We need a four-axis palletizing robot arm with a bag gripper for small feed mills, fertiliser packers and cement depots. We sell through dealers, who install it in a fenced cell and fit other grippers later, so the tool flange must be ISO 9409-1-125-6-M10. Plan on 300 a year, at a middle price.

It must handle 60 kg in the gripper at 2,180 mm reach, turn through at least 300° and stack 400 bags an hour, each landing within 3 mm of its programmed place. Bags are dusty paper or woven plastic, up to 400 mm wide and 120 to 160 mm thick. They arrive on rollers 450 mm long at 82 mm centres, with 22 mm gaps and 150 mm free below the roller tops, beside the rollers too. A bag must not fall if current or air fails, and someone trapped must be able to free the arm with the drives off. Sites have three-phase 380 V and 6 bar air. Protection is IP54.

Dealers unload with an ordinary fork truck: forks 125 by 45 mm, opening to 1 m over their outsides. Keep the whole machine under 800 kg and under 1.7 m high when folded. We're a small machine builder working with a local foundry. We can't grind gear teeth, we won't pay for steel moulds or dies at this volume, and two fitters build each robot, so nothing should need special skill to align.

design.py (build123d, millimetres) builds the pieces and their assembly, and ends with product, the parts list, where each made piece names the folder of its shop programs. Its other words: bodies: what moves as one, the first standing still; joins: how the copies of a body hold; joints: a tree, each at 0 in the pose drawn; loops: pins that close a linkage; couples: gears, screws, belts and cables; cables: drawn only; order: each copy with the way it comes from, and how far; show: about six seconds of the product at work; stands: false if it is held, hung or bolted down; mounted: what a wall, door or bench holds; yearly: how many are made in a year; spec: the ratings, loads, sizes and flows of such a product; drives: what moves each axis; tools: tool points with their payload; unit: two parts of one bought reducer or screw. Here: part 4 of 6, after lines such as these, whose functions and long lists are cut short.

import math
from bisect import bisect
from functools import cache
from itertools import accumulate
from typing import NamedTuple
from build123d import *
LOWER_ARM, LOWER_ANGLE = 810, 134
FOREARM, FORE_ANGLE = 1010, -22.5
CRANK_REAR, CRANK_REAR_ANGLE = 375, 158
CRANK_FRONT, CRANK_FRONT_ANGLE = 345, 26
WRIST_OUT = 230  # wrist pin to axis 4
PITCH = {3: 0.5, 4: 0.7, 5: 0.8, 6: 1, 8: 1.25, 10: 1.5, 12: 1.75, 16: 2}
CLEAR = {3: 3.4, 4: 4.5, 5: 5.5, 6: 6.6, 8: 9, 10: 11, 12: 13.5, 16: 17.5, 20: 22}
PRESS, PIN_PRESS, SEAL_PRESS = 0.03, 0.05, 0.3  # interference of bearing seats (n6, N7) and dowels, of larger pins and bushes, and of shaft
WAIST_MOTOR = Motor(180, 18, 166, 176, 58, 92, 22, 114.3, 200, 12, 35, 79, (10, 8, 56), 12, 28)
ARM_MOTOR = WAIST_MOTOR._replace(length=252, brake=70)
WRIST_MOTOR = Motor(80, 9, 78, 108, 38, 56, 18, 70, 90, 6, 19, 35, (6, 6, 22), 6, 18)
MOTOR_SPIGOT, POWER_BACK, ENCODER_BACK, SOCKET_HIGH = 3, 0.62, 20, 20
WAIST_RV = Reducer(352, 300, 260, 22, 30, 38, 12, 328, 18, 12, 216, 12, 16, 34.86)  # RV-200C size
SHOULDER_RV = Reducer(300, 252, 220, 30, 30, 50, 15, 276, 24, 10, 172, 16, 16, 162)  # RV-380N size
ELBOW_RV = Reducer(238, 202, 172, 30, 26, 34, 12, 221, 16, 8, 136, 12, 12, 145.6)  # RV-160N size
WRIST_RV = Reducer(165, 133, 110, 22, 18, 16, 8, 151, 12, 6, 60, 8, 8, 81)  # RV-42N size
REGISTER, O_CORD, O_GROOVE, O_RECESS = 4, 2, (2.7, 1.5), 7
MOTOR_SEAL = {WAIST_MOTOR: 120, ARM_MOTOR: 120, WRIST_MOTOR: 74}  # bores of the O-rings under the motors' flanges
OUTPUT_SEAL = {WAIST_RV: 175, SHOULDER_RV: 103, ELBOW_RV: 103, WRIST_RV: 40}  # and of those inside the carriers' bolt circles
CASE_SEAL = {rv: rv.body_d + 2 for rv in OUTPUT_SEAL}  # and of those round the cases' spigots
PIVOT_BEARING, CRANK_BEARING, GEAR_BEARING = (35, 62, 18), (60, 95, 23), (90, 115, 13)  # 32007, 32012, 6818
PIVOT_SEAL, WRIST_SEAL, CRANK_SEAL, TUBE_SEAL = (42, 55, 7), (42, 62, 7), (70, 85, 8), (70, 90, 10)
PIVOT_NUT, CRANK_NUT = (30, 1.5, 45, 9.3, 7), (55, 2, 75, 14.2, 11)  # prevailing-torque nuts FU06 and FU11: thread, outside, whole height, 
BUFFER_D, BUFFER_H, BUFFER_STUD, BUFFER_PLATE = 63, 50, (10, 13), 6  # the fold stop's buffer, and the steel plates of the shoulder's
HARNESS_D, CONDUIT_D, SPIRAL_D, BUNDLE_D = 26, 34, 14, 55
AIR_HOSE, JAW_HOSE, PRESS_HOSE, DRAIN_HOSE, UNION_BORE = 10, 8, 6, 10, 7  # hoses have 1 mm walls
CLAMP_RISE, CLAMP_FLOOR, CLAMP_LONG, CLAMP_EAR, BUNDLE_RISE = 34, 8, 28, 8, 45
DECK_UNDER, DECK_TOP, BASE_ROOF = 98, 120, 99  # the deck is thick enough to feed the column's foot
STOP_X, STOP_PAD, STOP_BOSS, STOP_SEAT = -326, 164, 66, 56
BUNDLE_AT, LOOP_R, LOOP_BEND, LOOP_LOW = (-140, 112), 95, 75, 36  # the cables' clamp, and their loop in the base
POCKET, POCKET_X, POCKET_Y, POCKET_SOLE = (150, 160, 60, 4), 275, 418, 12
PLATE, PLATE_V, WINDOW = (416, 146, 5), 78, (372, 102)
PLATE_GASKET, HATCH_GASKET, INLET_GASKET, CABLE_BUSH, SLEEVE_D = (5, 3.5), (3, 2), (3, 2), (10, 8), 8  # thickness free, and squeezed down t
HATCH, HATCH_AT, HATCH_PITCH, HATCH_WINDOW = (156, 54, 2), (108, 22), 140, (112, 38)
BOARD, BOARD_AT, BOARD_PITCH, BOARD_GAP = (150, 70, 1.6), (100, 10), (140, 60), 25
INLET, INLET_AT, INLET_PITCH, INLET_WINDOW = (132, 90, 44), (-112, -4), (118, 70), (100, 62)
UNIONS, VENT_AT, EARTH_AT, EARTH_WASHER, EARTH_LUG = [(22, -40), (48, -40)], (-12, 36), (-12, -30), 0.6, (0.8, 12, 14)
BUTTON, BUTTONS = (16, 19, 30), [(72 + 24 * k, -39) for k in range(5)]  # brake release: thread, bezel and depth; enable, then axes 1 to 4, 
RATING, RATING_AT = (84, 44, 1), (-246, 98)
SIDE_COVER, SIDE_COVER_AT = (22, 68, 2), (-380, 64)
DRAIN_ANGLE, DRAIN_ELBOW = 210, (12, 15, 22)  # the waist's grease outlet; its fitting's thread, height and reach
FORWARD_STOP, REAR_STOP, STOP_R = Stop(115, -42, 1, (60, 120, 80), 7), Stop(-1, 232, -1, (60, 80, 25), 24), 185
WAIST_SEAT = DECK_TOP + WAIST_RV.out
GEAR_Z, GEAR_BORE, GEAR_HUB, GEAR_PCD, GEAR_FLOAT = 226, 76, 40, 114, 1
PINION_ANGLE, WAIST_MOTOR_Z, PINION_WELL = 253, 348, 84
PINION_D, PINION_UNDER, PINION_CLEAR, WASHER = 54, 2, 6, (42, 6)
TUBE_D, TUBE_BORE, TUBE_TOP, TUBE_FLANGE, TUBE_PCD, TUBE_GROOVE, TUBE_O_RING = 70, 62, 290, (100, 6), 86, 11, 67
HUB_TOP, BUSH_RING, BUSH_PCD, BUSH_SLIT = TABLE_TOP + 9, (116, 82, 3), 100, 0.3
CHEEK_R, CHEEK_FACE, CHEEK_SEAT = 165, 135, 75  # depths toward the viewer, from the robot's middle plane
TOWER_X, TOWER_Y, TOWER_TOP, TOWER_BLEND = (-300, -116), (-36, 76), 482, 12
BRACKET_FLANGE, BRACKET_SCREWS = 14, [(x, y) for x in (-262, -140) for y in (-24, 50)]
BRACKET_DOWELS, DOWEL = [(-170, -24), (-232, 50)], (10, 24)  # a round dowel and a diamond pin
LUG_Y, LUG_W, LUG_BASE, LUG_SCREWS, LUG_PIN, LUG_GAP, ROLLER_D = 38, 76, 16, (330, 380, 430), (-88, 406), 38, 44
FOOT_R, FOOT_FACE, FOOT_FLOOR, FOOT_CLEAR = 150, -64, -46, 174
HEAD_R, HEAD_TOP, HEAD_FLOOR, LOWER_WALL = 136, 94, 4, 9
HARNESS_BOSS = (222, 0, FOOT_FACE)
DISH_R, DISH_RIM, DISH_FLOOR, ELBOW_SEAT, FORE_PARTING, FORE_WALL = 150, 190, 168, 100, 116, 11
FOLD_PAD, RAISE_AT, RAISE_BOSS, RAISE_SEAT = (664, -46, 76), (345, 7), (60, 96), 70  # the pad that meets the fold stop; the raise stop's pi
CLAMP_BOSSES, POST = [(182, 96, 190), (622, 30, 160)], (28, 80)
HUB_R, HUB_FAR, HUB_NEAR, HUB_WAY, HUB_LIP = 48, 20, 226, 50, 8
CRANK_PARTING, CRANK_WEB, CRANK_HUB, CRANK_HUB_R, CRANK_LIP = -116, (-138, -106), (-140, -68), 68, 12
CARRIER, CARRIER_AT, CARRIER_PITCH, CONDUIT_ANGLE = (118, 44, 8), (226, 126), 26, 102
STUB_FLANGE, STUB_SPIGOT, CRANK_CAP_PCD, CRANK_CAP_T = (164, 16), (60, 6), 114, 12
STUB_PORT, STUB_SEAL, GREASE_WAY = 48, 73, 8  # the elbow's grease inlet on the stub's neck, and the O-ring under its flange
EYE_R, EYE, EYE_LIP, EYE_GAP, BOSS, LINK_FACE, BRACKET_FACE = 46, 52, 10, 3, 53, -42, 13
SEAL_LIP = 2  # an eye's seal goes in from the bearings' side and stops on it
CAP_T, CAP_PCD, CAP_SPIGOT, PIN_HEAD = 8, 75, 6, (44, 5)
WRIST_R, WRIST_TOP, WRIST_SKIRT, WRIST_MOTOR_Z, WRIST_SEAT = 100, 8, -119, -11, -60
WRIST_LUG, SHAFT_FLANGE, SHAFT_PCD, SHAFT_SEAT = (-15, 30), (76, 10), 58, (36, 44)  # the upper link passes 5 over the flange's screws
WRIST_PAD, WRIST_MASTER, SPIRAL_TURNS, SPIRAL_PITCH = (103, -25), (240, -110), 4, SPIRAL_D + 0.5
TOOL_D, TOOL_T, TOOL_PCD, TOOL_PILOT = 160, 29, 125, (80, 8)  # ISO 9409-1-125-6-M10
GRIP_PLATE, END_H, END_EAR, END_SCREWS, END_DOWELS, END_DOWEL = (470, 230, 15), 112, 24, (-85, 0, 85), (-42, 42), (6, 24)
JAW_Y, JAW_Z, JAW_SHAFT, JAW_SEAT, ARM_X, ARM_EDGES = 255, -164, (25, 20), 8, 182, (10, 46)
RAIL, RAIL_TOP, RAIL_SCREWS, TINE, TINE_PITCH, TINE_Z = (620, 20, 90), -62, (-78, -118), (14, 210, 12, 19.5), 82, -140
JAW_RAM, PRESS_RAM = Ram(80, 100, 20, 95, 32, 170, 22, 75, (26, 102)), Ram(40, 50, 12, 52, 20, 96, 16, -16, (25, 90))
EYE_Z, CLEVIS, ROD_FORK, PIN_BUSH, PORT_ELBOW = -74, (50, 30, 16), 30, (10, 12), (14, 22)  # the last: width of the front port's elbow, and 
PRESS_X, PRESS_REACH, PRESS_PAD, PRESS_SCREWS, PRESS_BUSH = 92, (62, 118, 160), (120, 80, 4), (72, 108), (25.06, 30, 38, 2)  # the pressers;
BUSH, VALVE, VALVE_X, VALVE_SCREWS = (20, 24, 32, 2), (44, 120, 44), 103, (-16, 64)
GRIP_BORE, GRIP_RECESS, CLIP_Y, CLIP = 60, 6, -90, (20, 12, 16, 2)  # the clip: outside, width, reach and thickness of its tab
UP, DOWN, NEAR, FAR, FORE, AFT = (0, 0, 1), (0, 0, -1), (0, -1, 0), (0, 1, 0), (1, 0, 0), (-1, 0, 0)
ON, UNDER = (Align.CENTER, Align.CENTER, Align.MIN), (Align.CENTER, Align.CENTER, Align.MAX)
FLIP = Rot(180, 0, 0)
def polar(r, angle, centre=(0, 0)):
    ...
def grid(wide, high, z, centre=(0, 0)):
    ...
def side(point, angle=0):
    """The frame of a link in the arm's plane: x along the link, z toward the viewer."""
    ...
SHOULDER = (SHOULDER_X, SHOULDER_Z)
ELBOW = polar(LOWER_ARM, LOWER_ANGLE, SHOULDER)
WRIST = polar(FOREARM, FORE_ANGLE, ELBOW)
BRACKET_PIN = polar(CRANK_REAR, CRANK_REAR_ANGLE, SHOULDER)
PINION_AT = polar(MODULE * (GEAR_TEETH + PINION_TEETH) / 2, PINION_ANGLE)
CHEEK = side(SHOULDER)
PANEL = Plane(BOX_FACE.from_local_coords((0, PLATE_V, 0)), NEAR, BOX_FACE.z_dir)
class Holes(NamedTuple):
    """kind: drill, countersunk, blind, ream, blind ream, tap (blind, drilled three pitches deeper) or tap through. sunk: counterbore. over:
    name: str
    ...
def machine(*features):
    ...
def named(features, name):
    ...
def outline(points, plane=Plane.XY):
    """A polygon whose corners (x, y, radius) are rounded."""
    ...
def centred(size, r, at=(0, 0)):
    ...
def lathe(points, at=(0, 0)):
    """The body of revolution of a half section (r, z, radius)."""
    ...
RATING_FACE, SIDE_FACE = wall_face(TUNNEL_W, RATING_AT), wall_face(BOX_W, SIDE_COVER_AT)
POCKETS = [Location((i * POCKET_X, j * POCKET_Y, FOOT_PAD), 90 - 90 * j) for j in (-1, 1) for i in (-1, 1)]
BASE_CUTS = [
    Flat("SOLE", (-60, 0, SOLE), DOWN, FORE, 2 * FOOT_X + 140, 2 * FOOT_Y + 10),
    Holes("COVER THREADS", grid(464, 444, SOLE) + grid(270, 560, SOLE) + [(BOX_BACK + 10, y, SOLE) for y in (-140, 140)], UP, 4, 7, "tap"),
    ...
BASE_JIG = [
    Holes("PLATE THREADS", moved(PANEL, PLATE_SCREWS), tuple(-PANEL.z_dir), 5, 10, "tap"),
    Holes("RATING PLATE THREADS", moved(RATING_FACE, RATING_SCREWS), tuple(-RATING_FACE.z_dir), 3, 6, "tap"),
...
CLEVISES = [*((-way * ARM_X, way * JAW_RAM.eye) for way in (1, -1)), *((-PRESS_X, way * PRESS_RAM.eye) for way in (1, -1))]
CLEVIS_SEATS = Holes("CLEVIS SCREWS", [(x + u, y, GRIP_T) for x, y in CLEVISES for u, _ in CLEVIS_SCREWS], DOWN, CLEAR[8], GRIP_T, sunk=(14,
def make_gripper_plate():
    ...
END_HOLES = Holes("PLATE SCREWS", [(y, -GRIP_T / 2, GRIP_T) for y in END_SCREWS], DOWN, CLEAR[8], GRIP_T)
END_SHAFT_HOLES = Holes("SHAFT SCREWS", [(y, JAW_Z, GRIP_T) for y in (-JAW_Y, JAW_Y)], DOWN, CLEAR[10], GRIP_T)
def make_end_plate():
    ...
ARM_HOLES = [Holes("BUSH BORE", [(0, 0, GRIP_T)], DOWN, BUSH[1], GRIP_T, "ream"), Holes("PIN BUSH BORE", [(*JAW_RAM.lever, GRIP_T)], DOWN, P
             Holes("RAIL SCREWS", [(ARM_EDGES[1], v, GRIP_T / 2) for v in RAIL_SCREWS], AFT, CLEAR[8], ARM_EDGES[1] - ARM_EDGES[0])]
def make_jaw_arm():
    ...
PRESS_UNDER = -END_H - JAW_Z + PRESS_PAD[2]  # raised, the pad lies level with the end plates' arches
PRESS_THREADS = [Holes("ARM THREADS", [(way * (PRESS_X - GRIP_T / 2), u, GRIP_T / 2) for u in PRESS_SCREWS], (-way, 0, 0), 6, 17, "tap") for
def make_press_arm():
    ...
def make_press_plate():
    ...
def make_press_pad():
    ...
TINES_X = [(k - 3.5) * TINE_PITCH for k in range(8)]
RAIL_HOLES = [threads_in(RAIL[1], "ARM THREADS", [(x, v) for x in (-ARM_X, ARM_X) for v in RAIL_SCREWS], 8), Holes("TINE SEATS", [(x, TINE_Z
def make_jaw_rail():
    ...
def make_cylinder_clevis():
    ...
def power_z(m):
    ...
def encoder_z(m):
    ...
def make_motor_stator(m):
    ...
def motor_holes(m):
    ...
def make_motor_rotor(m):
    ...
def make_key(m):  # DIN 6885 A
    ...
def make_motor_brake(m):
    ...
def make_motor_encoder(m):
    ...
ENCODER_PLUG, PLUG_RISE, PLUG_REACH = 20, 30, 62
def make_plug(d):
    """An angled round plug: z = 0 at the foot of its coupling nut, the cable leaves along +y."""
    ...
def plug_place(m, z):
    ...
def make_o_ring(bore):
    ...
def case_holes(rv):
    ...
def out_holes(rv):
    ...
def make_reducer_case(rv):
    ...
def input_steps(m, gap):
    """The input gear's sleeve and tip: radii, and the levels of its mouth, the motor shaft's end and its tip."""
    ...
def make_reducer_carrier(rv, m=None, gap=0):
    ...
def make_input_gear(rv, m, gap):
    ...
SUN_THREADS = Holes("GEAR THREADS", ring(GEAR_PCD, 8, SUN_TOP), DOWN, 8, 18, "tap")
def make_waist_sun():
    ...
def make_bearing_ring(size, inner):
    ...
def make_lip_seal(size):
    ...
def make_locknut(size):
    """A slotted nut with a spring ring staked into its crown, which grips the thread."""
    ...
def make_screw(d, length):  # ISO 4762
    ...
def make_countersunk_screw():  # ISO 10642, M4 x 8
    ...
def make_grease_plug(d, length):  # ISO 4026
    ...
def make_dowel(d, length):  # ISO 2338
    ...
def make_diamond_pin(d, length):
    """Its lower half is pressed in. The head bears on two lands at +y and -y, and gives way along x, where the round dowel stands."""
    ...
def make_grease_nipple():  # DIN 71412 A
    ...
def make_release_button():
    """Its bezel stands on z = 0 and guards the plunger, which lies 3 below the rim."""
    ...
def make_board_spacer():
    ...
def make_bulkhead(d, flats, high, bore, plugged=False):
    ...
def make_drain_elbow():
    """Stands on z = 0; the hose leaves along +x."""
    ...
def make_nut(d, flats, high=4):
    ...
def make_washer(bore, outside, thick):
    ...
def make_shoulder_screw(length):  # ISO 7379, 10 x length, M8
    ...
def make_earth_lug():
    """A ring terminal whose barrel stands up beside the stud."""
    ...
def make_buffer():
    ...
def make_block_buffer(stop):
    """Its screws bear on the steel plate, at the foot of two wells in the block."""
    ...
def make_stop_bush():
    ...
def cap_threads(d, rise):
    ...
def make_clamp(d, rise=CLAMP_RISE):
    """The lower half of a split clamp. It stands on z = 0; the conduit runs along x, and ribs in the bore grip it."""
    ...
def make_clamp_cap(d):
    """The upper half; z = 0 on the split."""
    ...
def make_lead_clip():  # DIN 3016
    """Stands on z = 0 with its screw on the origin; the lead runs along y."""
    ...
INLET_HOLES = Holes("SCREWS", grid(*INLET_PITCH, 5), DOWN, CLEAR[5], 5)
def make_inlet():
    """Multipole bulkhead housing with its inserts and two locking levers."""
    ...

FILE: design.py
@cache
def make_flanged_bush(size):
    bore, outside, flange, thick = size[0], size[1] + PIN_PRESS, *size[2:]
    return turned([(bore / 2, -thick), (flange / 2, -thick), (flange / 2, 0), (outside / 2, 0), (outside / 2, GRIP_T - 0.5), (outside / 2 - 0.5, GRIP_T), (bore / 2, GRIP_T)])


def make_pin_bush():
    bore, outside = PIN_BUSH[0] / 2, (PIN_BUSH[1] + PIN_PRESS) / 2
    return turned(chamfered([(bore, 0, 0.2), (outside, 0, 0.4), (outside, GRIP_T, 0.4), (bore, GRIP_T, 0.2)]))


SWITCH_AT = [(y, JAW_RAM.piston_out - JAW_RAM.piston / 2 - stroke) for y, stroke in ((8, 0), (26, JAW_RAM.stroke))]  # jaw shut, jaw open


def make_cylinder_barrel(ram):
    """Origin on the rear eye, whose pin lies along x; the rod leaves along +z. Ports, and a jaw's reed switches, lie on +x."""
    back, front, end = ram.piston_out - ram.piston - ram.stroke - 0.05, ram.piston_out + 0.05, ram.start + ram.length
    with BuildPart() as p:
        extrude(centred((ram.size, ram.size), 8).moved(Location((0, 0, ram.start))), ram.length)
        extrude(outline([(-12, -12, 12), (12, -12, 12), (12, ram.start), (-12, ram.start)], Plane.YZ), CLEVIS[2] / 2, both=True)
        if ram == JAW_RAM:
            with Locations(*[(ram.size / 2, y, z) for y, z in SWITCH_AT]):
                Box(8, 6, 26)
            with Locations(((ram.size + PORT_ELBOW[0]) / 2, PORT_ELBOW[1], end)):
                Box(PORT_ELBOW[0], PORT_ELBOW[0], 20, align=UNDER)
        add(lathe([(0, back), (ram.bore / 2, back), (ram.bore / 2, front), (ram.rod / 2 + 0.03, front), (ram.rod / 2 + 0.03, end), (0, end)]), mode=Mode.SUBTRACT)
        machine(Holes("EYE", [(-20, 0, 0)], FORE, 10.05, 40))
    return p.part


def make_cylinder_rod(ram):
    piston, end, r = ram.piston_out, ram.line.length, ram.bore / 2 - 0.03
    with BuildPart() as p:
        add(lathe([(0, piston - ram.piston), (r, piston - ram.piston), (r, piston), (ram.rod / 2, piston), (ram.rod / 2, end - 46), (0, end - 46)]))
        extrude(outline([(-12, end - 48), (12, end - 48), (12, end + 12, 10), (-12, end + 12, 10)], Plane.YZ), ROD_FORK / 2, both=True)
        with Locations((0, 0, end - 38)):
            Box(GRIP_T + 0.2, 30, 60, align=ON, mode=Mode.SUBTRACT)
        machine(Holes("EYE", [(-20, 0, end)], FORE, 10, 40))
    return p.part


VALVE_HOLES = Holes("SCREWS", [(0, y, VALVE[2]) for y in VALVE_SCREWS], DOWN, CLEAR[5], VALVE[2], sunk=(10, VALVE[2] - 20))


def make_valve():
    with BuildPart() as p:
        extrude(centred(VALVE, 3, (0, sum(VALVE_SCREWS) / 2)), VALVE[2])
        with Locations((0, -48, 3)):
            Box(24, 26, 26, align=ON)  # socket
        machine(VALVE_HOLES)
    return p.part


# ---------------------------------------------------------------- places in the robot
LOWER, FORE_ARM, CRANK = side(SHOULDER, LOWER_ANGLE).location, side(ELBOW, FORE_ANGLE).location, side(ELBOW).location
BRACKET, REAR_LINK = side(BRACKET_PIN).location, side(BRACKET_PIN, LOWER_ANGLE).location
REAR_PIN, FRONT_PIN, HORN_PIN = polar(CRANK_REAR, CRANK_REAR_ANGLE, ELBOW), polar(CRANK_FRONT, CRANK_FRONT_ANGLE, ELBOW), polar(CRANK_FRONT, CRANK_FRONT_ANGLE, WRIST)
UPPER_LINK, HAND, HUB = side(FRONT_PIN, FORE_ANGLE).location, Pos(WRIST[0], 0, WRIST[1]), FORE_ARM * Pos(*FORE_END)
PIVOTS = [BRACKET * Pos(0, 0, BRACKET_FACE), *(side(at, angle).location * Pos(0, 0, LINK_FACE) for at, angle in ((REAR_PIN, LOWER_ANGLE), (FRONT_PIN, FORE_ANGLE), (HORN_PIN, FORE_ANGLE)))]
WAIST_UNIT, SHOULDER_UNIT, ELBOW_UNIT, WRIST_UNIT = Pos(0, 0, WAIST_SEAT), CHEEK.location * Pos(0, 0, CHEEK_SEAT), FORE_ARM * Pos(0, 0, ELBOW_SEAT), HAND * Pos(*AXIS_4, WRIST_SEAT)
SHOULDER_GAP, ELBOW_GAP, WRIST_GAP = CHEEK_FACE - CHEEK_SEAT, DISH_FLOOR - ELBOW_SEAT, WRIST_MOTOR_Z - WRIST_SEAT
MOTORS = [Location((*PINION_AT, WAIST_MOTOR_Z), -90), SHOULDER_UNIT * Location((0, 0, SHOULDER_GAP), 180), ELBOW_UNIT * Pos(0, 0, ELBOW_GAP), WRIST_UNIT * Location((0, 0, WRIST_GAP), -90)]
MOTOR_TYPES = [WAIST_MOTOR, ARM_MOTOR, ARM_MOTOR, WRIST_MOTOR]
POWER_PLUGS = [place * plug_place(m, power_z(m)) for place, m in zip(MOTORS, MOTOR_TYPES)]
ENCODER_PLUGS = [place * plug_place(m, encoder_z(m)) for place, m in zip(MOTORS, MOTOR_TYPES)]
GEAR_TURN, PINION_TURN = Rot(0, 0, PINION_ANGLE), Location((*PINION_AT, 0), PINION_ANGLE)  # a tooth of the gear lies in a gap of the pinion
STUB, CRANK_BACK = LOWER * Pos(*TOP_END, HEAD_FLOOR) * FLIP, CRANK * Pos(0, 0, CRANK_HUB[0]) * FLIP
TOOL = WRIST_UNIT * Pos(0, 0, -WRIST_RV.out)
GRIPPER = TOOL * Pos(0, 0, TOOL_FACE)
GRIP_TOP, SIDES = GRIPPER * Pos(0, 0, -GRIP_T), [GRIPPER, GRIPPER * Rot(0, 0, 180)]
ENDS = [s * Plane((GRIP_PLATE[0] / 2, 0, 0), FAR, FORE).location for s in SIDES]
END_PINS = [[end * Pos(y, -GRIP_T / 2, -END_DOWEL[1] / 2) for end in ENDS] for y in END_DOWELS]  # the round dowels, and the diamond pins
BRACKET_PINS = [Plane((*at, TOWER_TOP - DOWEL[1] / 2), Vector(BRACKET_DOWELS[1]) - Vector(BRACKET_DOWELS[0]), UP).location for at in BRACKET_DOWELS]
JAWS = [s * Pos(0, -JAW_Y, JAW_Z) for s in SIDES]
JAW_ARMS = [j * Plane((x + GRIP_T / 2, 0, 0), NEAR, AFT).location for j in JAWS for x in (-ARM_X, ARM_X)]
RAILS = [j * Plane((0, RAIL[1] - ARM_EDGES[0], 0), FORE, NEAR).location for j in JAWS]
VALVE_PLACE, CLIP_PLACE = (GRIP_TOP * Pos(x, y, 0) * Rot(0, 180, 0) for x, y in ((VALVE_X, 0), (VALVE_X + CLIP[2], CLIP_Y)))
CYLINDERS = [s * Plane((-ARM_X, JAW_RAM.eye, EYE_Z), FORE, JAW_RAM.line).location for s in SIDES]
PRESS_CYLINDERS = [GRIPPER * Plane((*at, EYE_Z), FORE, out).location for at, out in zip(CLEVISES[2:], (NEAR, FAR))]
PRESS_ARMS = [j * Plane((x + GRIP_T / 2, 0, 0), NEAR, AFT).location for j in JAWS for x in (-PRESS_X, PRESS_X)]
PRESS_PLATES = [j * Pos(0, 0, PRESS_UNDER) for j in JAWS]

PIN_BUSHES = {f"{name} arm-{k}": arms[k - 1] * Pos(*ram.lever) for name, arms, ram, driven in (("Jaw", JAW_ARMS, JAW_RAM, (1, 3)), ("Press", PRESS_ARMS, PRESS_RAM, (1, 4))) for k in driven}
PANEL_TOP = PANEL.offset(PLATE_GASKET[1]).location
PANEL_FACE, BOARD_PLACE = PANEL_TOP * Pos(0, 0, PLATE[2]), PANEL_TOP * Pos(*BOARD_AT, -BOARD_GAP - BOARD[2])
STOP, FOLD_STOP, RAISE_STOP = Pos(STOP_X, 0, STOP_PAD), LOWER * STRUT_PLACE, FORE_ARM * Pos(*RAISE_AT, RAISE_BUSH) * FLIP
DRAIN = Location(named(BASE_CUTS, "GREASE OUTLET").points[0], DRAIN_ANGLE) * FLIP
CLAMP_CARRIER = CRANK * Location((*CARRIER_AT, CRANK_HUB[0]), CONDUIT_ANGLE) * FLIP
FOLD_BUFFER, SHAFT_PLACE = STRUT_THREAD.heads(FOLD_STOP)[0], side(WRIST).location * Pos(0, 0, -WRIST_LUG[1])
POST_PLACE, DECK_POST = FORE_ARM * Pos(*CLAMP_BOSSES[0]), Location(named(TURNTABLE_JIG, "POST THREAD").points[0], 90)
CLAMPS = [CLAMP_CARRIER * Pos(CARRIER_CLAMP, 0, CARRIER[2]), POST_PLACE * Location((0, 0, POST[1]), -64), FORE_ARM * Location(CLAMP_BOSSES[1], -14),
          HAND * Plane((WRIST_OUT, -WRIST_PAD[0], WRIST_PAD[1]), FORE, NEAR).location]
HARNESS_CLAMP, HATCH_PLACE, BUSH_PLACE = LOWER * Pos(*HARNESS_BOSS) * FLIP, PANEL_FACE * Pos(*HATCH_AT), Pos(0, 0, HUB_TOP)
BUNDLE_CLAMP, DECK_CLAMP = Pos(*BUNDLE_AT, BASE_ROOF) * FLIP, DECK_POST * Pos(0, 0, POST[1])
SPLIT_CLAMPS = [(CLAMPS[0], CONDUIT_D + 2, CLAMP_RISE), *((place, CONDUIT_D, CLAMP_RISE) for place in CLAMPS[1:]), (HARNESS_CLAMP, HARNESS_D, CLAMP_RISE), (BUNDLE_CLAMP, BUNDLE_D, BUNDLE_RISE),
                (DECK_CLAMP, HARNESS_D, CLAMP_RISE)]
CLAMP_CAPS, CAPS = [place * Pos(0, 0, rise) for place, _, rise in SPLIT_CLAMPS], [*PIVOTS, HUB * Pos(0, 0, HUB_NEAR)]
EARTHS = [PANEL_TOP * Pos(*EARTH_AT) * FLIP, Pos(*named(BASE_CUTS, "EARTH THREAD").points[0]) * FLIP]
OUTPUTS = {rv: place * Pos(0, 0, -O_GROOVE[1] / 2 - rv.out) for rv, place in ((WAIST_RV, WAIST_UNIT), (SHOULDER_RV, SHOULDER_UNIT), (ELBOW_RV, ELBOW_UNIT), (WRIST_RV, WRIST_UNIT))}
RAMS = [*((c, JAW_RAM, -1) for c in CYLINDERS), *((c, PRESS_RAM, 1) for c in PRESS_CYLINDERS)]  # with the side on which the rod pin's head lies
EYE_PINS = [*(c * Plane((CLEVIS[0] / 2, 0, 0), z_dir=FORE).location for c, _, _ in RAMS), *(c * Plane((head * ROD_FORK / 2, 0, ram.line.length), z_dir=(head, 0, 0)).location for c, ram, head in RAMS)]

# name: (thread, length, where the heads bear); all ISO 4762 with thread locker, which also seals the tapped holes that go through; class 12.9 at the reducers
SCREWS = {
    "Waist case screw": (12, 50, case_holes(WAIST_RV).heads(WAIST_UNIT)[1:]),
    "Waist carrier screw": (16, 50, named(BASE_CUTS, "CARRIER SCREWS").heads()),
    "Centre gear screw": (8, 30, GEAR_HOLES[0].heads(GEAR_TURN * Pos(0, 0, GEAR_Z))),
    "Tube screw": (5, 12, TUBE_HOLES.heads(Pos(0, 0, DECK_UNDER))),
    "Pinion screw": (12, 30, [PINION_TURN * Pos(0, 0, PINION_Z + PINION_STEP - WASHER[1]) * FLIP]),
    "Waist motor screw": (12, 35, motor_holes(WAIST_MOTOR).heads(MOTORS[0])),
    "Shoulder case screw": (10, 70, named(TURNTABLE_CUTS, "CASE SCREWS").heads()),
    "Shoulder motor screw": (12, 35, motor_holes(ARM_MOTOR).heads(MOTORS[1])),
    "Input gear screw": (12, 65, [place * Pos(0, 0, input_steps(ARM_MOTOR, gap)[4]) * FLIP for place, gap in ((SHOULDER_UNIT, SHOULDER_GAP), (ELBOW_UNIT, ELBOW_GAP))]),
    "Shoulder carrier screw": (16, 50, named(LOWER_ARM_CUTS, "FOOT SCREWS").heads(LOWER)),
    "Foot cover screw": (5, 10, named(LOWER_ARM_CUTS, "COVER THREADS").heads(LOWER, 2)),
    "Elbow case screw": (8, 50, case_holes(ELBOW_RV).heads(ELBOW_UNIT)),
    "Elbow motor screw": (12, 40, motor_holes(ARM_MOTOR).heads(MOTORS[2])),
    "Elbow carrier screw": (12, 60, STUB_HOLES.heads(STUB)),
    "Crank cap screw": (6, 16, CRANK_CAP_HOLES.heads(CRANK_BACK)),
    "Pivot cap screw": (5, 12, [h for place in CAPS for h in CAP_HOLES.heads(place)]),
    "Wrist shaft screw": (8, 30, SHAFT_HOLES.heads(SHAFT_PLACE)),
    "Wrist case screw": (6, 35, case_holes(WRIST_RV).heads(WRIST_UNIT)),
    "Wrist motor screw": (6, 20, motor_holes(WRIST_MOTOR).heads(MOTORS[3])),
    "Wrist gear screw": (6, 40, [WRIST_UNIT * Pos(0, 0, input_steps(WRIST_MOTOR, WRIST_GAP)[4]) * FLIP]),
    "Flange screw": (8, 20, TOOL_HOLES[0].heads(TOOL)),
    "Bracket screw": (12, 35, named(TURNTABLE_CUTS, "BRACKET THREADS").heads(lift=BRACKET_FLANGE - 1)),
    "Lug screw": (12, 35, LUG_CUTS[1].heads(LUG_FRAME.location)),
    "Lug side screw": (8, 10, LUG_JIG[2].heads(LUG_FRAME.location)),
    "Boss screw": (8, 10, named(TURNTABLE_JIG, "BOSS THREADS").heads()),
    "Buffer screw": (8, 20, [buffer_seat(stop).location * Pos(*p) for stop in (FORWARD_STOP, REAR_STOP) for p in buffer_screws(stop, BUFFER_PLATE)]),
    "Fold stop screw": (12, 25, STRUT_HOLES.heads(FOLD_STOP)),
    "Clamp carrier screw": (8, 20, named(CRANK_CUTS, "CARRIER THREADS").heads(CRANK, CARRIER[2])),
    "Crank clamp screw": (8, 16, [CLAMPS[0] * Pos(0, 0, CLAMP_FLOOR)]),
    "Harness clamp screw": (8, 20, [HARNESS_CLAMP * Pos(0, 0, CLAMP_FLOOR)]),
    "Post screw": (8, 100, [CLAMPS[1] * Pos(0, 0, CLAMP_FLOOR)]),
    "Deck post screw": (8, 100, [DECK_CLAMP * Pos(0, 0, CLAMP_FLOOR)]),
    "Forearm clamp screw": (8, 20, [CLAMPS[2] * Pos(0, 0, CLAMP_FLOOR)]),
    "Wrist clamp screw": (8, 20, [CLAMPS[3] * Pos(0, 0, CLAMP_FLOOR)]),
    "Bundle clamp screw": (8, 20, [BUNDLE_CLAMP * Pos(0, 0, CLAMP_FLOOR)]),
    "Clamp cap screw": (5, 20, [h for place, d, rise in SPLIT_CLAMPS for h in cap_threads(d, rise).heads(place, CLAMP_EAR)]),
    "Pocket screw": (12, 25, named(BASE_CUTS, "POCKET THREADS").heads(lift=POCKET_SOLE)),
    "Plate screw": (5, 16, BASE_JIG[0].heads(lift=PLATE_GASKET[1] + PLATE[2])),
    "Rating plate screw": (3, 6, BASE_JIG[1].heads(lift=RATING[2])),
    "Side cover screw": (5, 10, BASE_JIG[2].heads(lift=SIDE_COVER[2])),
    "Inlet screw": (5, 12, PLATE_THREADS[0].heads(PANEL_TOP, INLET_GASKET[1] + INLET_HOLES.depth)),
    "Hatch screw": (4, 8, PLATE_THREADS[2].heads(PANEL_TOP, HATCH_GASKET[1] + HATCH[2])),
    "Earth stud": (5, 12, PLATE_THREADS[3].heads(PANEL_TOP)),
    "Base earth screw": (5, 10, [EARTHS[1] * Pos(0, 0, EARTH_WASHER + EARTH_LUG[0])]),
    "Bush screw": (5, 20, TURNTABLE_JIG[1].heads(lift=CABLE_BUSH[1] + BUSH_RING[2])),
    "Board screw": (3, 8, [BOARD_PLACE * Pos(*p) * FLIP for p in grid(*BOARD_PITCH, 0)]),
    "Gripper screw": (10, 30, TOOL_HOLES[1].heads(TOOL, GRIP_T)),
    "End plate screw": (8, 30, [h for place in ENDS for h in END_HOLES.heads(place)]),
    "Jaw shaft screw": (10, 25, [h for place in ENDS for h in END_SHAFT_HOLES.heads(place)]),
    "Rail screw": (8, 55, [h for place in JAW_ARMS for h in ARM_HOLES[2].heads(place)]),
    "Tine screw": (6, 12, [h for place in RAILS for h in RAIL_HOLES[1].heads(place, TINE_WASHER[2])]),
    "Press plate screw": (6, 30, [h for place in PRESS_PLATES for holes in PRESS_THREADS for h in holes.heads(place, GRIP_T)]),
    "Clevis screw": (8, 20, CLEVIS_SEATS.heads(GRIP_TOP)),
    "Valve screw": (5, 30, VALVE_HOLES.heads(VALVE_PLACE)),
    "Clip screw": (5, 12, [CLIP_PLACE * Pos(0, 0, CLIP[3])]),
}
# Fresh grease is pumped in at one end of each reducer, by a nipple in its plug's place, and drives the old through the cycloid stage and out at the other:
# from the table's top to the drain union, from the arm's foot to the cheek, from the stub's neck to the dish, and from the tool flange to the wrist's top.
GREASE_PORTS = [*TURNTABLE_JIG[0].heads(), *named(TURNTABLE_CUTS, "SHOULDER GREASE OUTLET").heads(), *named(LOWER_ARM_CUTS, "GREASE INLET").heads(LOWER),
                *named(FOREARM_CUTS, "GREASE OUTLET").heads(FORE_ARM), *STUB_GREASE[2].heads(STUB), *named(WRIST_CUTS, "GREASE OUTLET").heads(HAND), *TOOL_GREASE.heads(TOOL)]
PIVOT_BEARINGS = [place * Pos(0, 0, -CAP_SPIGOT - k * PIVOT_BEARING[2]) for place in PIVOTS for k in (1, 2)] + [HUB * Pos(0, 0, z) for z in HUB_BEARINGS]
CRANK_BEARINGS = [STUB * Pos(0, 0, STUB_SHOULDER + k * CRANK_BEARING[2]) for k in (0, 1)]


def screws(name):
    d, length, places = SCREWS[name]
    return copies(make_screw(d, length), places)


def copies(piece, places):
    return [place * piece for place in places]


if __name__ == "__main__":
    assembly = Compound(children=[
        Location() * make_base(),  # Base-1
        Location() * make_bottom_cover(),  # Bottom cover-1
        *copies(make_countersunk_screw(), BOTTOM_HOLES.heads()),  # Bottom cover screw
        *copies(make_pocket_sole(), POCKETS),  # Pocket sole
        *copies(make_fork_pocket(), [place * Pos(0, 0, POCKET_SOLE + POCKET[2] / 2) for place in POCKETS]),  # Fork pocket
        PANEL.location * make_plate_gasket(),  # Plate gasket-1
        PANEL_TOP * make_connector_plate(),  # Connector plate-1
        *copies(make_washer(5.3, SLEEVE_D, PLATE_GASKET[1]), BASE_JIG[0].heads()),  # Plate sleeve
        HATCH_PLACE * make_hatch_gasket(),  # Hatch gasket-1
        *copies(make_washer(4.3, SLEEVE_D, HATCH_GASKET[1]), PLATE_THREADS[2].heads(PANEL_TOP)),  # Hatch sleeve
        HATCH_PLACE * Pos(0, 0, HATCH_GASKET[1]) * make_battery_hatch(),  # Battery hatch-1
        PANEL_FACE * Pos(*INLET_AT) * make_inlet_gasket(),  # Inlet gasket-1
        *copies(make_washer(5.3, SLEEVE_D, INLET_GASKET[1]), PLATE_THREADS[0].heads(PANEL_TOP)),  # Inlet sleeve
        PANEL_FACE * Pos(*INLET_AT, INLET_GASKET[1]) * make_inlet(),  # Multipole inlet-1
        PANEL_FACE * Pos(*UNIONS[0]) * make_bulkhead(14, 17, 16, UNION_BORE),  # Air union-1
        PANEL_FACE * Pos(*UNIONS[1]) * make_bulkhead(14, 17, 16, UNION_BORE, plugged=True),  # Drain union-1
        DRAIN * make_drain_elbow(),  # Drain elbow-1
        *copies(make_nut(14, 17), [PANEL_TOP * Pos(*at) * FLIP for at in UNIONS]),  # Union nut
        *copies(make_release_button(), [PANEL_FACE * Pos(*at) for at in BUTTONS]),  # Release button
        *copies(make_nut(BUTTON[0], 18), [PANEL_TOP * Pos(*at) * FLIP for at in BUTTONS]),  # Button nut
        PANEL_FACE * Pos(*VENT_AT) * make_bulkhead(20, 24, 24, 9, plugged=True),  # Vent-1
        PANEL_TOP * Pos(*VENT_AT) * FLIP * make_nut(20, 24),  # Vent nut-1
        *copies(make_washer(5.3, 10, EARTH_WASHER), EARTHS),  # Earth lock washer
        *copies(make_earth_lug(), [place * Pos(0, 0, EARTH_WASHER) for place in EARTHS]),  # Earth lug
        EARTHS[0] * Pos(0, 0, EARTH_WASHER + EARTH_LUG[0]) * make_nut(5, 8, 4.7),  # Earth nut-1
        *copies(make_board_spacer(), [PANEL_TOP * Pos(*p) * FLIP for p in grid(*BOARD_PITCH, 0, BOARD_AT)]),  # Board spacer
        BOARD_PLACE * make_battery_board(),  # Battery board-1
        RATING_FACE.location * make_rating_plate(),  # Rating plate-1
        SIDE_FACE.location * make_side_cover(),  # Side cover-1
        STOP * make_stop_pin(),  # Stop pin-1
        RAISE_STOP * make_raise_stop_pin(),  # Raise stop pin-1
        *copies(make_stop_bush(), [STOP, RAISE_STOP]),  # Stop bush
        FOLD_BUFFER * make_buffer(),  # Buffer-1
        buffer_seat(FORWARD_STOP).location * make_block_buffer(FORWARD_STOP),  # Shoulder buffer-1
        buffer_seat(REAR_STOP).location * make_block_buffer(REAR_STOP),  # Rear buffer-1
        Pos(0, 0, DECK_UNDER) * make_cable_tube(),  # Cable tube-1
        Pos(0, 0, DECK_UNDER + TUBE_GROOVE) * make_o_ring(TUBE_O_RING),  # Tube O-ring-1
        BUSH_PLACE * make_cable_bush(),  # Cable bush-1
        *copies(make_washer(5.3, SLEEVE_D, CABLE_BUSH[1]), TURNTABLE_JIG[1].heads()),  # Bush sleeve
        BUSH_PLACE * Pos(0, 0, CABLE_BUSH[1]) * make_bush_ring(),  # Bush ring-1
        OUTPUTS[WAIST_RV] * make_o_ring(OUTPUT_SEAL[WAIST_RV]),  # Waist output O-ring-1
        OUTPUTS[SHOULDER_RV] * make_o_ring(OUTPUT_SEAL[SHOULDER_RV]),  # Shoulder output O-ring-1
        OUTPUTS[ELBOW_RV] * make_o_ring(OUTPUT_SEAL[ELBOW_RV]),  # Elbow output O-ring-1
        OUTPUTS[WRIST_RV] * make_o_ring(OUTPUT_SEAL[WRIST_RV]),  # Wrist output O-ring-1
        WAIST_UNIT * make_reducer_carrier(WAIST_RV),  # Waist reducer carrier-1
        WAIST_UNIT * make_reducer_case(WAIST_RV),  # Waist reducer case-1
        WAIST_UNIT * GEAR_TURN * make_waist_sun(),  # Waist reducer sun-1
        WAIST_UNIT * Pos(0, 0, O_GROOVE[1] / 2) * make_o_ring(CASE_SEAL[WAIST_RV]),  # Waist O-ring-1
        GEAR_TURN * Pos(0, 0, GEAR_Z) * make_centre_gear(),  # Centre gear-1
        Pos(0, 0, BEARING_Z) * make_bearing_ring(GEAR_BEARING, True),  # Gear bearing inner-1
        Pos(0, 0, BEARING_Z) * make_bearing_ring(GEAR_BEARING, False),  # Gear bearing outer-1
        Pos(0, 0, SEAL_TOP) * FLIP * make_lip_seal(TUBE_SEAL),  # Tube seal-1
        Location() * make_turntable(),  # Turntable-1
        PINION_TURN * Pos(0, 0, PINION_Z) * make_waist_pinion(),  # Waist pinion-1
        PINION_TURN * Pos(0, 0, PINION_Z + PINION_STEP - WASHER[1]) * make_pinion_washer(),  # Pinion washer-1
        MOTORS[0] * make_motor_stator(WAIST_MOTOR),  # Waist motor stator-1
        PINION_TURN * Pos(0, 0, WAIST_MOTOR_Z) * make_motor_rotor(WAIST_MOTOR),  # Waist motor rotor-1
        MOTORS[0] * make_motor_brake(WAIST_MOTOR),  # Waist motor brake-1
        MOTORS[0] * make_motor_encoder(WAIST_MOTOR),  # Waist motor encoder-1
        *copies(make_motor_stator(ARM_MOTOR), MOTORS[1:3]),  # Arm motor stator
        *copies(make_motor_rotor(ARM_MOTOR), MOTORS[1:3]),  # Arm motor rotor
        *copies(make_motor_brake(ARM_MOTOR), MOTORS[1:3]),  # Arm motor brake
        *copies(make_motor_encoder(ARM_MOTOR), MOTORS[1:3]),  # Arm motor encoder
        *copies(make_key(ARM_MOTOR), [PINION_TURN * Pos(0, 0, WAIST_MOTOR_Z), *MOTORS[1:3]]),  # Motor key
        *copies(make_o_ring(MOTOR_SEAL[ARM_MOTOR]), [place * Pos(0, 0, -O_GROOVE[1] / 2) for place in MOTORS[:3]]),  # Motor O-ring
        *copies(make_plug(ARM_MOTOR.plug_d), POWER_PLUGS[:3]),  # Power plug
        *copies(make_plug(ENCODER_PLUG), ENCODER_PLUGS),  # Encoder plug
        BRACKET * make_link_bracket(),  # Link bracket-1
        BRACKET_PINS[0] * make_dowel(*DOWEL),  # Bracket dowel-1
        BRACKET_PINS[1] * make_diamond_pin(*DOWEL),  # Bracket diamond pin-1
        LUG_FRAME.location * make_rear_lug(),  # Rear lug-1
        LUG_FRAME.location * Plane((LUG_PIN[1], -35, -LUG_PIN[0]), z_dir=FAR).location * make_dowel(20, 70),  # Lifting pin-1
        LUG_FRAME.location * Plane((LUG_PIN[1], -LUG_GAP / 2, -LUG_PIN[0]), z_dir=FAR).location * make_lifting_roller(),  # Lifting roller-1
        SHOULDER_UNIT * make_reducer_case(SHOULDER_RV),  # Shoulder reducer case-1
        SHOULDER_UNIT * Rot(0, 0, LOWER_ANGLE) * make_reducer_carrier(SHOULDER_RV, ARM_MOTOR, SHOULDER_GAP),  # Shoulder reducer carrier-1
        SHOULDER_UNIT * Rot(0, 0, 180) * make_input_gear(SHOULDER_RV, ARM_MOTOR, SHOULDER_GAP),  # Shoulder input gear-1
        SHOULDER_UNIT * Pos(0, 0, O_GROOVE[1] / 2) * make_o_ring(CASE_SEAL[SHOULDER_RV]),  # Shoulder O-ring-1
        LOWER * make_lower_arm(),  # Lower arm-1
        LOWER * Pos(0, 0, FOOT_FACE - 2) * make_foot_cover(),  # Foot cover-1
        FOLD_STOP * make_fold_stop(),  # Fold stop-1
        ELBOW_UNIT * make_reducer_case(ELBOW_RV),  # Elbow reducer case-1
        LOWER * Pos(*TOP_END, ELBOW_SEAT) * make_reducer_carrier(ELBOW_RV, ARM_MOTOR, ELBOW_GAP),  # Elbow reducer carrier-1
        ELBOW_UNIT * make_input_gear(ELBOW_RV, ARM_MOTOR, ELBOW_GAP),  # Elbow input gear-1
        ELBOW_UNIT * Pos(0, 0, O_GROOVE[1] / 2) * make_o_ring(CASE_SEAL[ELBOW_RV]),  # Elbow O-ring-1
        FORE_ARM * make_forearm(),  # Forearm-1
        STUB * Pos(0, 0, -O_GROOVE[1] / 2) * make_o_ring(STUB_SEAL),  # Stub O-ring-1
        STUB * make_stub_shaft(),  # Stub shaft-1
        CRANK * make_bell_crank(),  # Bell crank-1
        *copies(make_bearing_ring(CRANK_BEARING, True), CRANK_BEARINGS),  # Crank bearing inner
        *copies(make_bearing_ring(CRANK_BEARING, False), CRANK_BEARINGS),  # Crank bearing outer
        CRANK * Pos(0, 0, CRANK_SEAL_Z) * FLIP * make_lip_seal(CRANK_SEAL),  # Crank seal-1
        STUB * Pos(0, 0, STUB_NUT) * make_locknut(CRANK_NUT),  # Crank locknut-1

        CRANK_BACK * make_crank_cap(),  # Crank cap-1
        REAR_LINK * make_rear_link(),  # Rear link-1
        UPPER_LINK * make_upper_link(),  # Upper link-1
        *copies(make_link_pin(), [place * Pos(0, 0, -CAP_SPIGOT) for place in PIVOTS]),  # Link pin
        *copies(make_bearing_ring(PIVOT_BEARING, True), PIVOT_BEARINGS),  # Pivot bearing inner
        *copies(make_bearing_ring(PIVOT_BEARING, False), PIVOT_BEARINGS),  # Pivot bearing outer
        *copies(make_lip_seal(PIVOT_SEAL), [place * Pos(0, 0, SEAL_LIP - EYE) for place in PIVOTS]),  # Pivot seal
        *copies(make_pivot_spacer(), [*(place * Pos(0, 0, -EYE - EYE_GAP) for place in PIVOTS), HUB * Pos(0, 0, -WRIST_LUG[0])]),  # Pivot spacer
        *copies(make_locknut(PIVOT_NUT), [*(place * Pos(0, 0, -CAP_SPIGOT - PIN_BOSS) * FLIP for place in PIVOTS), HUB * Pos(0, 0, SHAFT_NUT - WRIST_LUG[1])]),  # Pivot locknut
        *copies(make_pivot_cap(), CAPS),  # Pivot cap
        *copies(make_grease_nipple(), [*(place * Pos(0, 0, CAP_T) for place in CAPS), CRANK_BACK * Pos(0, 0, CRANK_CAP_T)]),  # Grease nipple
        *copies(make_grease_plug(8, 10), GREASE_PORTS),  # Grease plug
        SHAFT_PLACE * make_wrist_shaft(),  # Wrist shaft-1
        HUB * Pos(0, 0, HUB_BEARINGS[0] + PIVOT_BEARING[2]) * make_wrist_sleeve(),  # Wrist sleeve-1
        HUB * Pos(0, 0, HUB_FAR + 0.8) * make_lip_seal(WRIST_SEAL),  # Wrist seal-1
        CLAMP_CARRIER * make_clamp_carrier(),  # Clamp carrier-1
        *copies(make_clamp_post(), [POST_PLACE, DECK_POST]),  # Clamp post
        CLAMPS[0] * make_clamp(CONDUIT_D + 2),  # Crank clamp-1
        CLAMP_CAPS[0] * make_clamp_cap(CONDUIT_D + 2),  # Crank clamp cap-1
        *copies(make_clamp(CONDUIT_D), CLAMPS[1:]),  # Conduit clamp
        *copies(make_clamp_cap(CONDUIT_D), CLAMP_CAPS[1:4]),  # Conduit clamp cap
        *copies(make_clamp(HARNESS_D), [HARNESS_CLAMP, DECK_CLAMP]),  # Harness clamp
        *copies(make_clamp_cap(HARNESS_D), CLAMP_CAPS[4::2]),  # Harness clamp cap
        BUNDLE_CLAMP * make_clamp(BUNDLE_D, BUNDLE_RISE),  # Bundle clamp-1
        CLAMP_CAPS[5] * make_clamp_cap(BUNDLE_D),  # Bundle clamp cap-1
        HAND * make_wrist_housing(),  # Wrist housing-1
        MOTORS[3] * make_motor_stator(WRIST_MOTOR),  # Wrist motor stator-1
        MOTORS[3] * make_motor_rotor(WRIST_MOTOR),  # Wrist motor rotor-1
        MOTORS[3] * make_motor_brake(WRIST_MOTOR),  # Wrist motor brake-1
        MOTORS[3] * make_motor_encoder(WRIST_MOTOR),  # Wrist motor encoder-1
        MOTORS[3] * make_key(WRIST_MOTOR),  # Wrist key-1
        MOTORS[3] * Pos(0, 0, -O_GROOVE[1] / 2) * make_o_ring(MOTOR_SEAL[WRIST_MOTOR]),  # Wrist motor O-ring-1
        POWER_PLUGS[3] * make_plug(WRIST_MOTOR.plug_d),  # Wrist plug-1
        WRIST_UNIT * make_reducer_case(WRIST_RV),  # Wrist reducer case-1
        WRIST_UNIT * make_reducer_carrier(WRIST_RV, WRIST_MOTOR, WRIST_GAP),  # Wrist reducer carrier-1
        WRIST_UNIT * Rot(0, 0, -90) * make_input_gear(WRIST_RV, WRIST_MOTOR, WRIST_GAP),  # Wrist input gear-1
        WRIST_UNIT * Pos(0, 0, O_GROOVE[1] / 2) * make_o_ring(CASE_SEAL[WRIST_RV]),  # Wrist O-ring-1
        TOOL * make_tool_flange(),  # Tool flange-1
        GRIPPER * Pos(TOOL_PCD / 2, 0, -DOWEL[1] / 2) * make_dowel(*DOWEL),  # Tool dowel-1
        GRIPPER * Pos(0, 0, -GRIP_RECESS) * make_centring_ring(),  # Centring ring-1
        GRIP_TOP * make_gripper_plate(),  # Gripper plate-1
        *copies(make_end_plate(), ENDS),  # End plate
        *copies(make_dowel(*END_DOWEL), END_PINS[0]),  # End dowel
        *copies(make_diamond_pin(*END_DOWEL), END_PINS[1]),  # End diamond pin
        *copies(make_jaw_shaft(), [j * Rot(0, 90, 0) for j in JAWS]),  # Jaw shaft
        *copies(make_jaw_arm(), JAW_ARMS),  # Jaw arm
        *copies(make_flanged_bush(BUSH), [j * Rot(0, 90 * way, 0) * Pos(0, 0, ARM_X - GRIP_T / 2) for j in JAWS for way in (-1, 1)]),  # Jaw bush
        *copies(make_jaw_rail(), RAILS),  # Jaw rail
        *copies(make_tine(), [r * Pos(x, TINE_Z, 0) * FLIP for r in RAILS for x in TINES_X]),  # Tine
        *copies(make_washer(*TINE_WASHER), [h for place in RAILS for h in RAIL_HOLES[1].heads(place)]),  # Tine washer
        *copies(make_press_arm(), PRESS_ARMS),  # Press arm
        *copies(make_flanged_bush(PRESS_BUSH), [j * Rot(0, -90 * way, 0) * Pos(0, 0, -PRESS_X - GRIP_T / 2) for j in JAWS for way in (-1, 1)]),  # Press bush
        *copies(make_press_spacer(), [j * Rot(0, 90 * way, 0) * Pos(0, 0, PRESS_FLANGE + 0.2) for j in JAWS for way in (-1, 1)]),  # Press spacer
        *copies(make_press_plate(), PRESS_PLATES),  # Press plate
        *copies(make_press_pad(), [place * Pos(0, PRESS_REACH[2] - PRESS_PAD[1] / 2, -PRESS_PAD[2]) for place in PRESS_PLATES]),  # Press pad
        *copies(make_pin_bush(), PIN_BUSHES.values()),  # Rod pin bush
        *copies(make_cylinder_clevis(), [GRIP_TOP * Pos(*at) * FLIP for at in CLEVISES]),  # Cylinder clevis
        *copies(make_cylinder_barrel(JAW_RAM), CYLINDERS),  # Cylinder barrel
        *copies(make_cylinder_rod(JAW_RAM), CYLINDERS),  # Cylinder rod
        *copies(make_cylinder_barrel(PRESS_RAM), PRESS_CYLINDERS),  # Press cylinder barrel
        *copies(make_cylinder_rod(PRESS_RAM), PRESS_CYLINDERS),  # Press cylinder rod
        *copies(make_shoulder_screw(CLEVIS[0]), EYE_PINS[:4]),  # Clevis pin
        *copies(make_shoulder_screw(ROD_FORK), EYE_PINS[4:]),  # Rod pin
        *copies(make_nut(8, 13, 9.2), [place * Pos(0, 0, -grip) * FLIP for place, grip in zip(EYE_PINS, [CLEVIS[0]] * 4 + [ROD_FORK] * 4)]),  # Pin nut
        VALVE_PLACE * make_valve(),  # Solenoid valve-1
        CLIP_PLACE * make_lead_clip(),  # Lead clip-1
        *screws("Waist case screw"),  # Waist case screw
        *screws("Waist carrier screw"),  # Waist carrier screw
        *screws("Centre gear screw"),  # Centre gear screw
        *screws("Tube screw"),  # Tube screw
        *screws("Pinion screw"),  # Pinion screw
        *screws("Waist motor screw"),  # Waist motor screw
        *screws("Shoulder case screw"),  # Shoulder case screw
        *screws("Shoulder motor screw"),  # Shoulder motor screw
        *screws("Input gear screw"),  # Input gear screw
        *screws("Shoulder carrier screw"),  # Shoulder carrier screw
        *screws("Foot cover screw"),  # Foot cover screw
        *screws("Elbow case screw"),  # Elbow case screw
        *screws("Elbow motor screw"),  # Elbow motor screw
        *screws("Elbow carrier screw"),  # Elbow carrier screw
        *screws("Crank cap screw"),  # Crank cap screw
        *screws("Pivot cap screw"),  # Pivot cap screw
        *screws("Wrist shaft screw"),  # Wrist shaft screw
        *screws("Wrist case screw"),  # Wrist case screw
        *screws("Wrist motor screw"),  # Wrist motor screw
        *screws("Wrist gear screw"),  # Wrist gear screw
        *screws("Flange screw"),  # Flange screw
        *screws("Bracket screw"),  # Bracket screw
        *screws("Lug screw"),  # Lug screw
        *screws("Lug side screw"),  # Lug side screw
        *screws("Boss screw"),  # Boss screw
        *screws("Buffer screw"),  # Buffer screw
        *screws("Fold stop screw"),  # Fold stop screw
        *screws("Clamp carrier screw"),  # Clamp carrier screw
        *screws("Crank clamp screw"),  # Crank clamp screw
        *screws("Harness clamp screw"),  # Harness clamp screw
        *screws("Post screw"),  # Post screw
        *screws("Deck post screw"),  # Deck post screw
        *screws("Forearm clamp screw"),  # Forearm clamp screw
        *screws("Wrist clamp screw"),  # Wrist clamp screw
        *screws("Bundle clamp screw"),  # Bundle clamp screw
        *screws("Clamp cap screw"),  # Clamp cap screw
        *screws("Pocket screw"),  # Pocket screw
        *screws("Plate screw"),  # Plate screw
        *screws("Rating plate screw"),  # Rating plate screw
        *screws("Side cover screw"),  # Side cover screw
        *screws("Inlet screw"),  # Inlet screw
        *screws("Hatch screw"),  # Hatch screw
        *screws("Earth stud"),  # Earth stud
        *screws("Base earth screw"),  # Base earth screw
        *screws("Bush screw"),  # Bush screw
        *screws("Board screw"),  # Board screw
        *screws("Gripper screw"),  # Gripper screw
        *screws("End plate screw"),  # End plate screw
        *screws("Jaw shaft screw"),  # Jaw shaft screw
        *screws("Rail screw"),  # Rail screw
        *screws("Tine screw"),  # Tine screw
        *screws("Press plate screw"),  # Press plate screw
        *screws("Clevis screw"),  # Clevis screw
        *screws("Valve screw"),  # Valve screw
        *screws("Clip screw"),  # Clip screw
    ])


def spot(place, x=0, y=0, z=0):
    return [round(v, 3) for v in (place * Pos(x, y, z)).position]


def way(place, x=0, y=0, z=1):
    return [round(v, 4) for v in (place * Pos(x, y, z)).position - place.position]


def all_of(name, *numbers):
    return [f"{name}-{k}" for k in numbers or range(1, len(SCREWS[name][2]) + 1)]


def made(name, material, finish, **more):
    return {name: {"folder": name.lower().replace(" ", "_"), "material": material, "finish": finish, **more}}


def thread(male, d, pitch, start, end):
    return {"male": male, "d": d, "pitch": pitch, "from": list(start), "to": list(end)}


def tapped(holes):
    return [thread(False, holes.d, PITCH[holes.d], p, Vector(p) + Vector(holes.into) * holes.depth) for p in holes.points]


def motor_parts(name, m, rating, grams):
    title = f"AC servo motor {m.frame} frame, 380 V {rating}, with thermal protector in the winding, 24 V holding brake and 17-bit multi-turn absolute encoder"
    plug = lambda d, z: [thread(True, d - 6, 1, (m.body / 2 + SOCKET_HIGH - 12, 0, z), (m.body / 2 + SOCKET_HIGH, 0, z))]
    threads = {"stator": plug(m.plug_d, power_z(m)), "brake": plug(ENCODER_PLUG, encoder_z(m)), "encoder": [],
               "rotor": [thread(False, m.end_screw, PITCH[m.end_screw], (0, 0, -m.shaft), (0, 0, 2.3 * m.end_screw - m.shaft))]}
    return {f"{name} motor {part}": {"bought": title, "finish": "steel" if part == "rotor" else "#141416 paint", "grams": round(grams * share), "threads": threads[part]}
            for part, share in (("stator", 0.57), ("rotor", 0.26), ("brake", 0.15), ("encoder", 0.02))}


def reducer_parts(name, rv, size, grams):
    unit = {"bought": f"cycloidal reducer {size} size, ratio {rv.ratio}, with main bearings, output seal and input gear", "finish": "steel"}
    third = {"Waist reducer sun": {**unit, "grams": round(grams * 0.07), "threads": tapped(SUN_THREADS)}} if rv == WAIST_RV else {f"{name} input gear": {**unit, "grams": round(grams * 0.03)}}
    return {f"{name} reducer case": {**unit, "finish": "blackened steel", "grams": round(grams * 0.36), "threads": tapped(case_holes(rv)) if rv == SHOULDER_RV else []},
            f"{name} reducer carrier": {**unit, "grams": round(grams * 0.6), "threads": tapped(out_holes(rv))}, **third}


def bearing(name, title, grams):
    return {f"{name} bearing {ring}": {"bought": title, "finish": "steel", "material": "bearing steel 100Cr6", "grams": grams / 2} for ring in ("inner", "outer")}


def seal(size, grams):
    return {"bought": "radial shaft seal {} x {} x {}, NBR lip on a steel case".format(*size), "finish": "black rubber", "material": "rubber NBR", "grams": grams}


def o_ring(bore):
    return {"bought": f"ORING {bore}x{O_CORD}", "finish": "black rubber", "material": "rubber NBR"}


def split_clamp(name, title, d, rise, finish):
    return {name: {"bought": f"lower half of a {title}, with two M5 inserts", "material": "PA6", "finish": finish, "grams": round(d * rise / 30), "threads": tapped(cap_threads(d, rise))},
            f"{name} cap": {"bought": f"upper half of a {title}", "material": "PA6", "finish": finish, "grams": round(d * 0.7)}}


def plug(d, title, grams):
    return {"bought": title, "finish": "nickel", "grams": grams, "threads": [thread(False, d - 6, 1, (0, 0, 0), (0, 0, 12))]}


def locknut(title, size, grams):
    return {"bought": title, "finish": "steel", "grams": grams, "threads": [thread(False, size[0], size[1], (0, 0, 0), (0, 0, size[3]))]}


ORANGE, BLACK, RED, IRON, STEEL = "#f2981c paint", "#141416 paint", "#a3262b paint", "ductile iron", "mild steel S235"
ALLOY, CROMO = "aluminium 6061-T6", "alloy steel 42CrMo4"
CAST_ALLOY = "aluminium A356"  # the foundry delivers it solution treated and aged, T6
CYLINDER_NAME = f"compact pneumatic cylinder {JAW_RAM.bore} x {JAW_RAM.stroke} with bushed rear eye, rod clevis and two 24 V reed switches, 6 bar"
PRESS_NAME = f"compact pneumatic cylinder {PRESS_RAM.bore} x {PRESS_RAM.stroke} with bushed rear eye and rod clevis, 6 bar"
PAINTED_OVER = ["Pivot cap screw", "Crank cap screw", "Bracket screw", "Lug screw", "Foot cover screw", "Side cover screw", "Boss screw", "Lug side screw", "Plate screw"]
PIECES = {
    **made("Base", IRON, ORANGE), **made("Turntable", IRON, ORANGE), **made("Link bracket", IRON, ORANGE), **made("Rear lug", IRON, ORANGE), **made("Lower arm", IRON, ORANGE),
    **made("Forearm", CAST_ALLOY, ORANGE), **made("Bell crank", IRON, ORANGE), **made("Rear link", IRON, ORANGE), **made("Upper link", IRON, ORANGE), **made("Wrist housing", CAST_ALLOY, ORANGE),
    **made("Centre gear", CROMO, "steel"), **made("Waist pinion", "case-hardening steel 16MnCr5", "steel"), **made("Pinion washer", "steel C45", "blackened steel"),
    **made("Cable tube", "steel C45", "steel"), **made("Pivot spacer", "steel C45", "steel"), **made("Wrist sleeve", "steel C45", "steel"), **made("Tool flange", "steel C45", "blackened steel"),
    **made("Link pin", CROMO, "steel", threads=[thread(True, *PIVOT_NUT[:2], (0, 0, PIN_THREAD[0]), (0, 0, PIN_THREAD[1]))]),
    **made("Wrist shaft", CROMO, "steel", threads=[thread(True, *PIVOT_NUT[:2], (0, 0, SHAFT_THREAD[0]), (0, 0, SHAFT_THREAD[1]))]),
    **made("Stub shaft", CROMO, "blackened steel", threads=[thread(True, *CRANK_NUT[:2], (0, 0, STUB_THREAD[0]), (0, 0, STUB_THREAD[1]))]),
    **made("Lifting roller", "steel C45", ORANGE), **made("Pivot cap", "steel C45", ORANGE), **made("Crank cap", "steel C45", ORANGE),
    **made("Connector plate", STEEL, ORANGE), **made("Plate gasket", "foam", "black rubber"), **made("Hatch gasket", "foam", "black rubber"), **made("Inlet gasket", "foam", "black rubber"),  # closed-cell EPDM
    **made("Cable bush", "rubber NBR", "black rubber"), **made("Bush ring", STEEL, BLACK), **made("Bottom cover", STEEL, "zinc steel"), **made("Battery hatch", STEEL, BLACK), **made("Side cover", STEEL, ORANGE), **made("Foot cover", STEEL, ORANGE),
    **made("Rating plate", "aluminium 5052-H32", "aluminium"), **made("Pocket sole", STEEL, BLACK), **made("Fork pocket", STEEL, BLACK), **made("Stop pin", CROMO, ORANGE),
    **made("Fold stop", STEEL, BLACK), **made("Clamp carrier", STEEL, BLACK), **made("Clamp post", ALLOY, "aluminium"), **made("Battery board", "FR4", "green"),
    **made("Gripper plate", ALLOY, RED), **made("End plate", ALLOY, RED), **made("Jaw arm", ALLOY, RED), **made("Cylinder clevis", ALLOY, "aluminium"), **made("Centring ring", ALLOY, "aluminium"),
    **made("Jaw rail", ALLOY, "aluminium"), **made("Jaw shaft", "stainless steel 303", "stainless steel"), **made("Tine", CROMO, "zinc steel"),
    **made("Press arm", ALLOY, RED), **made("Press plate", ALLOY, "aluminium"), **made("Press pad", "rubber NBR", "black rubber"), **made("Press spacer", ALLOY, "aluminium"), **made("Raise stop pin", CROMO, ORANGE),
    **motor_parts("Waist", WAIST_MOTOR, "2.9 kW 18.6 N m", 19500), **motor_parts("Arm", ARM_MOTOR, "4.4 kW 28.4 N m", 25000), **motor_parts("Wrist", WRIST_MOTOR, "1 kW 3.2 N m", 3800),
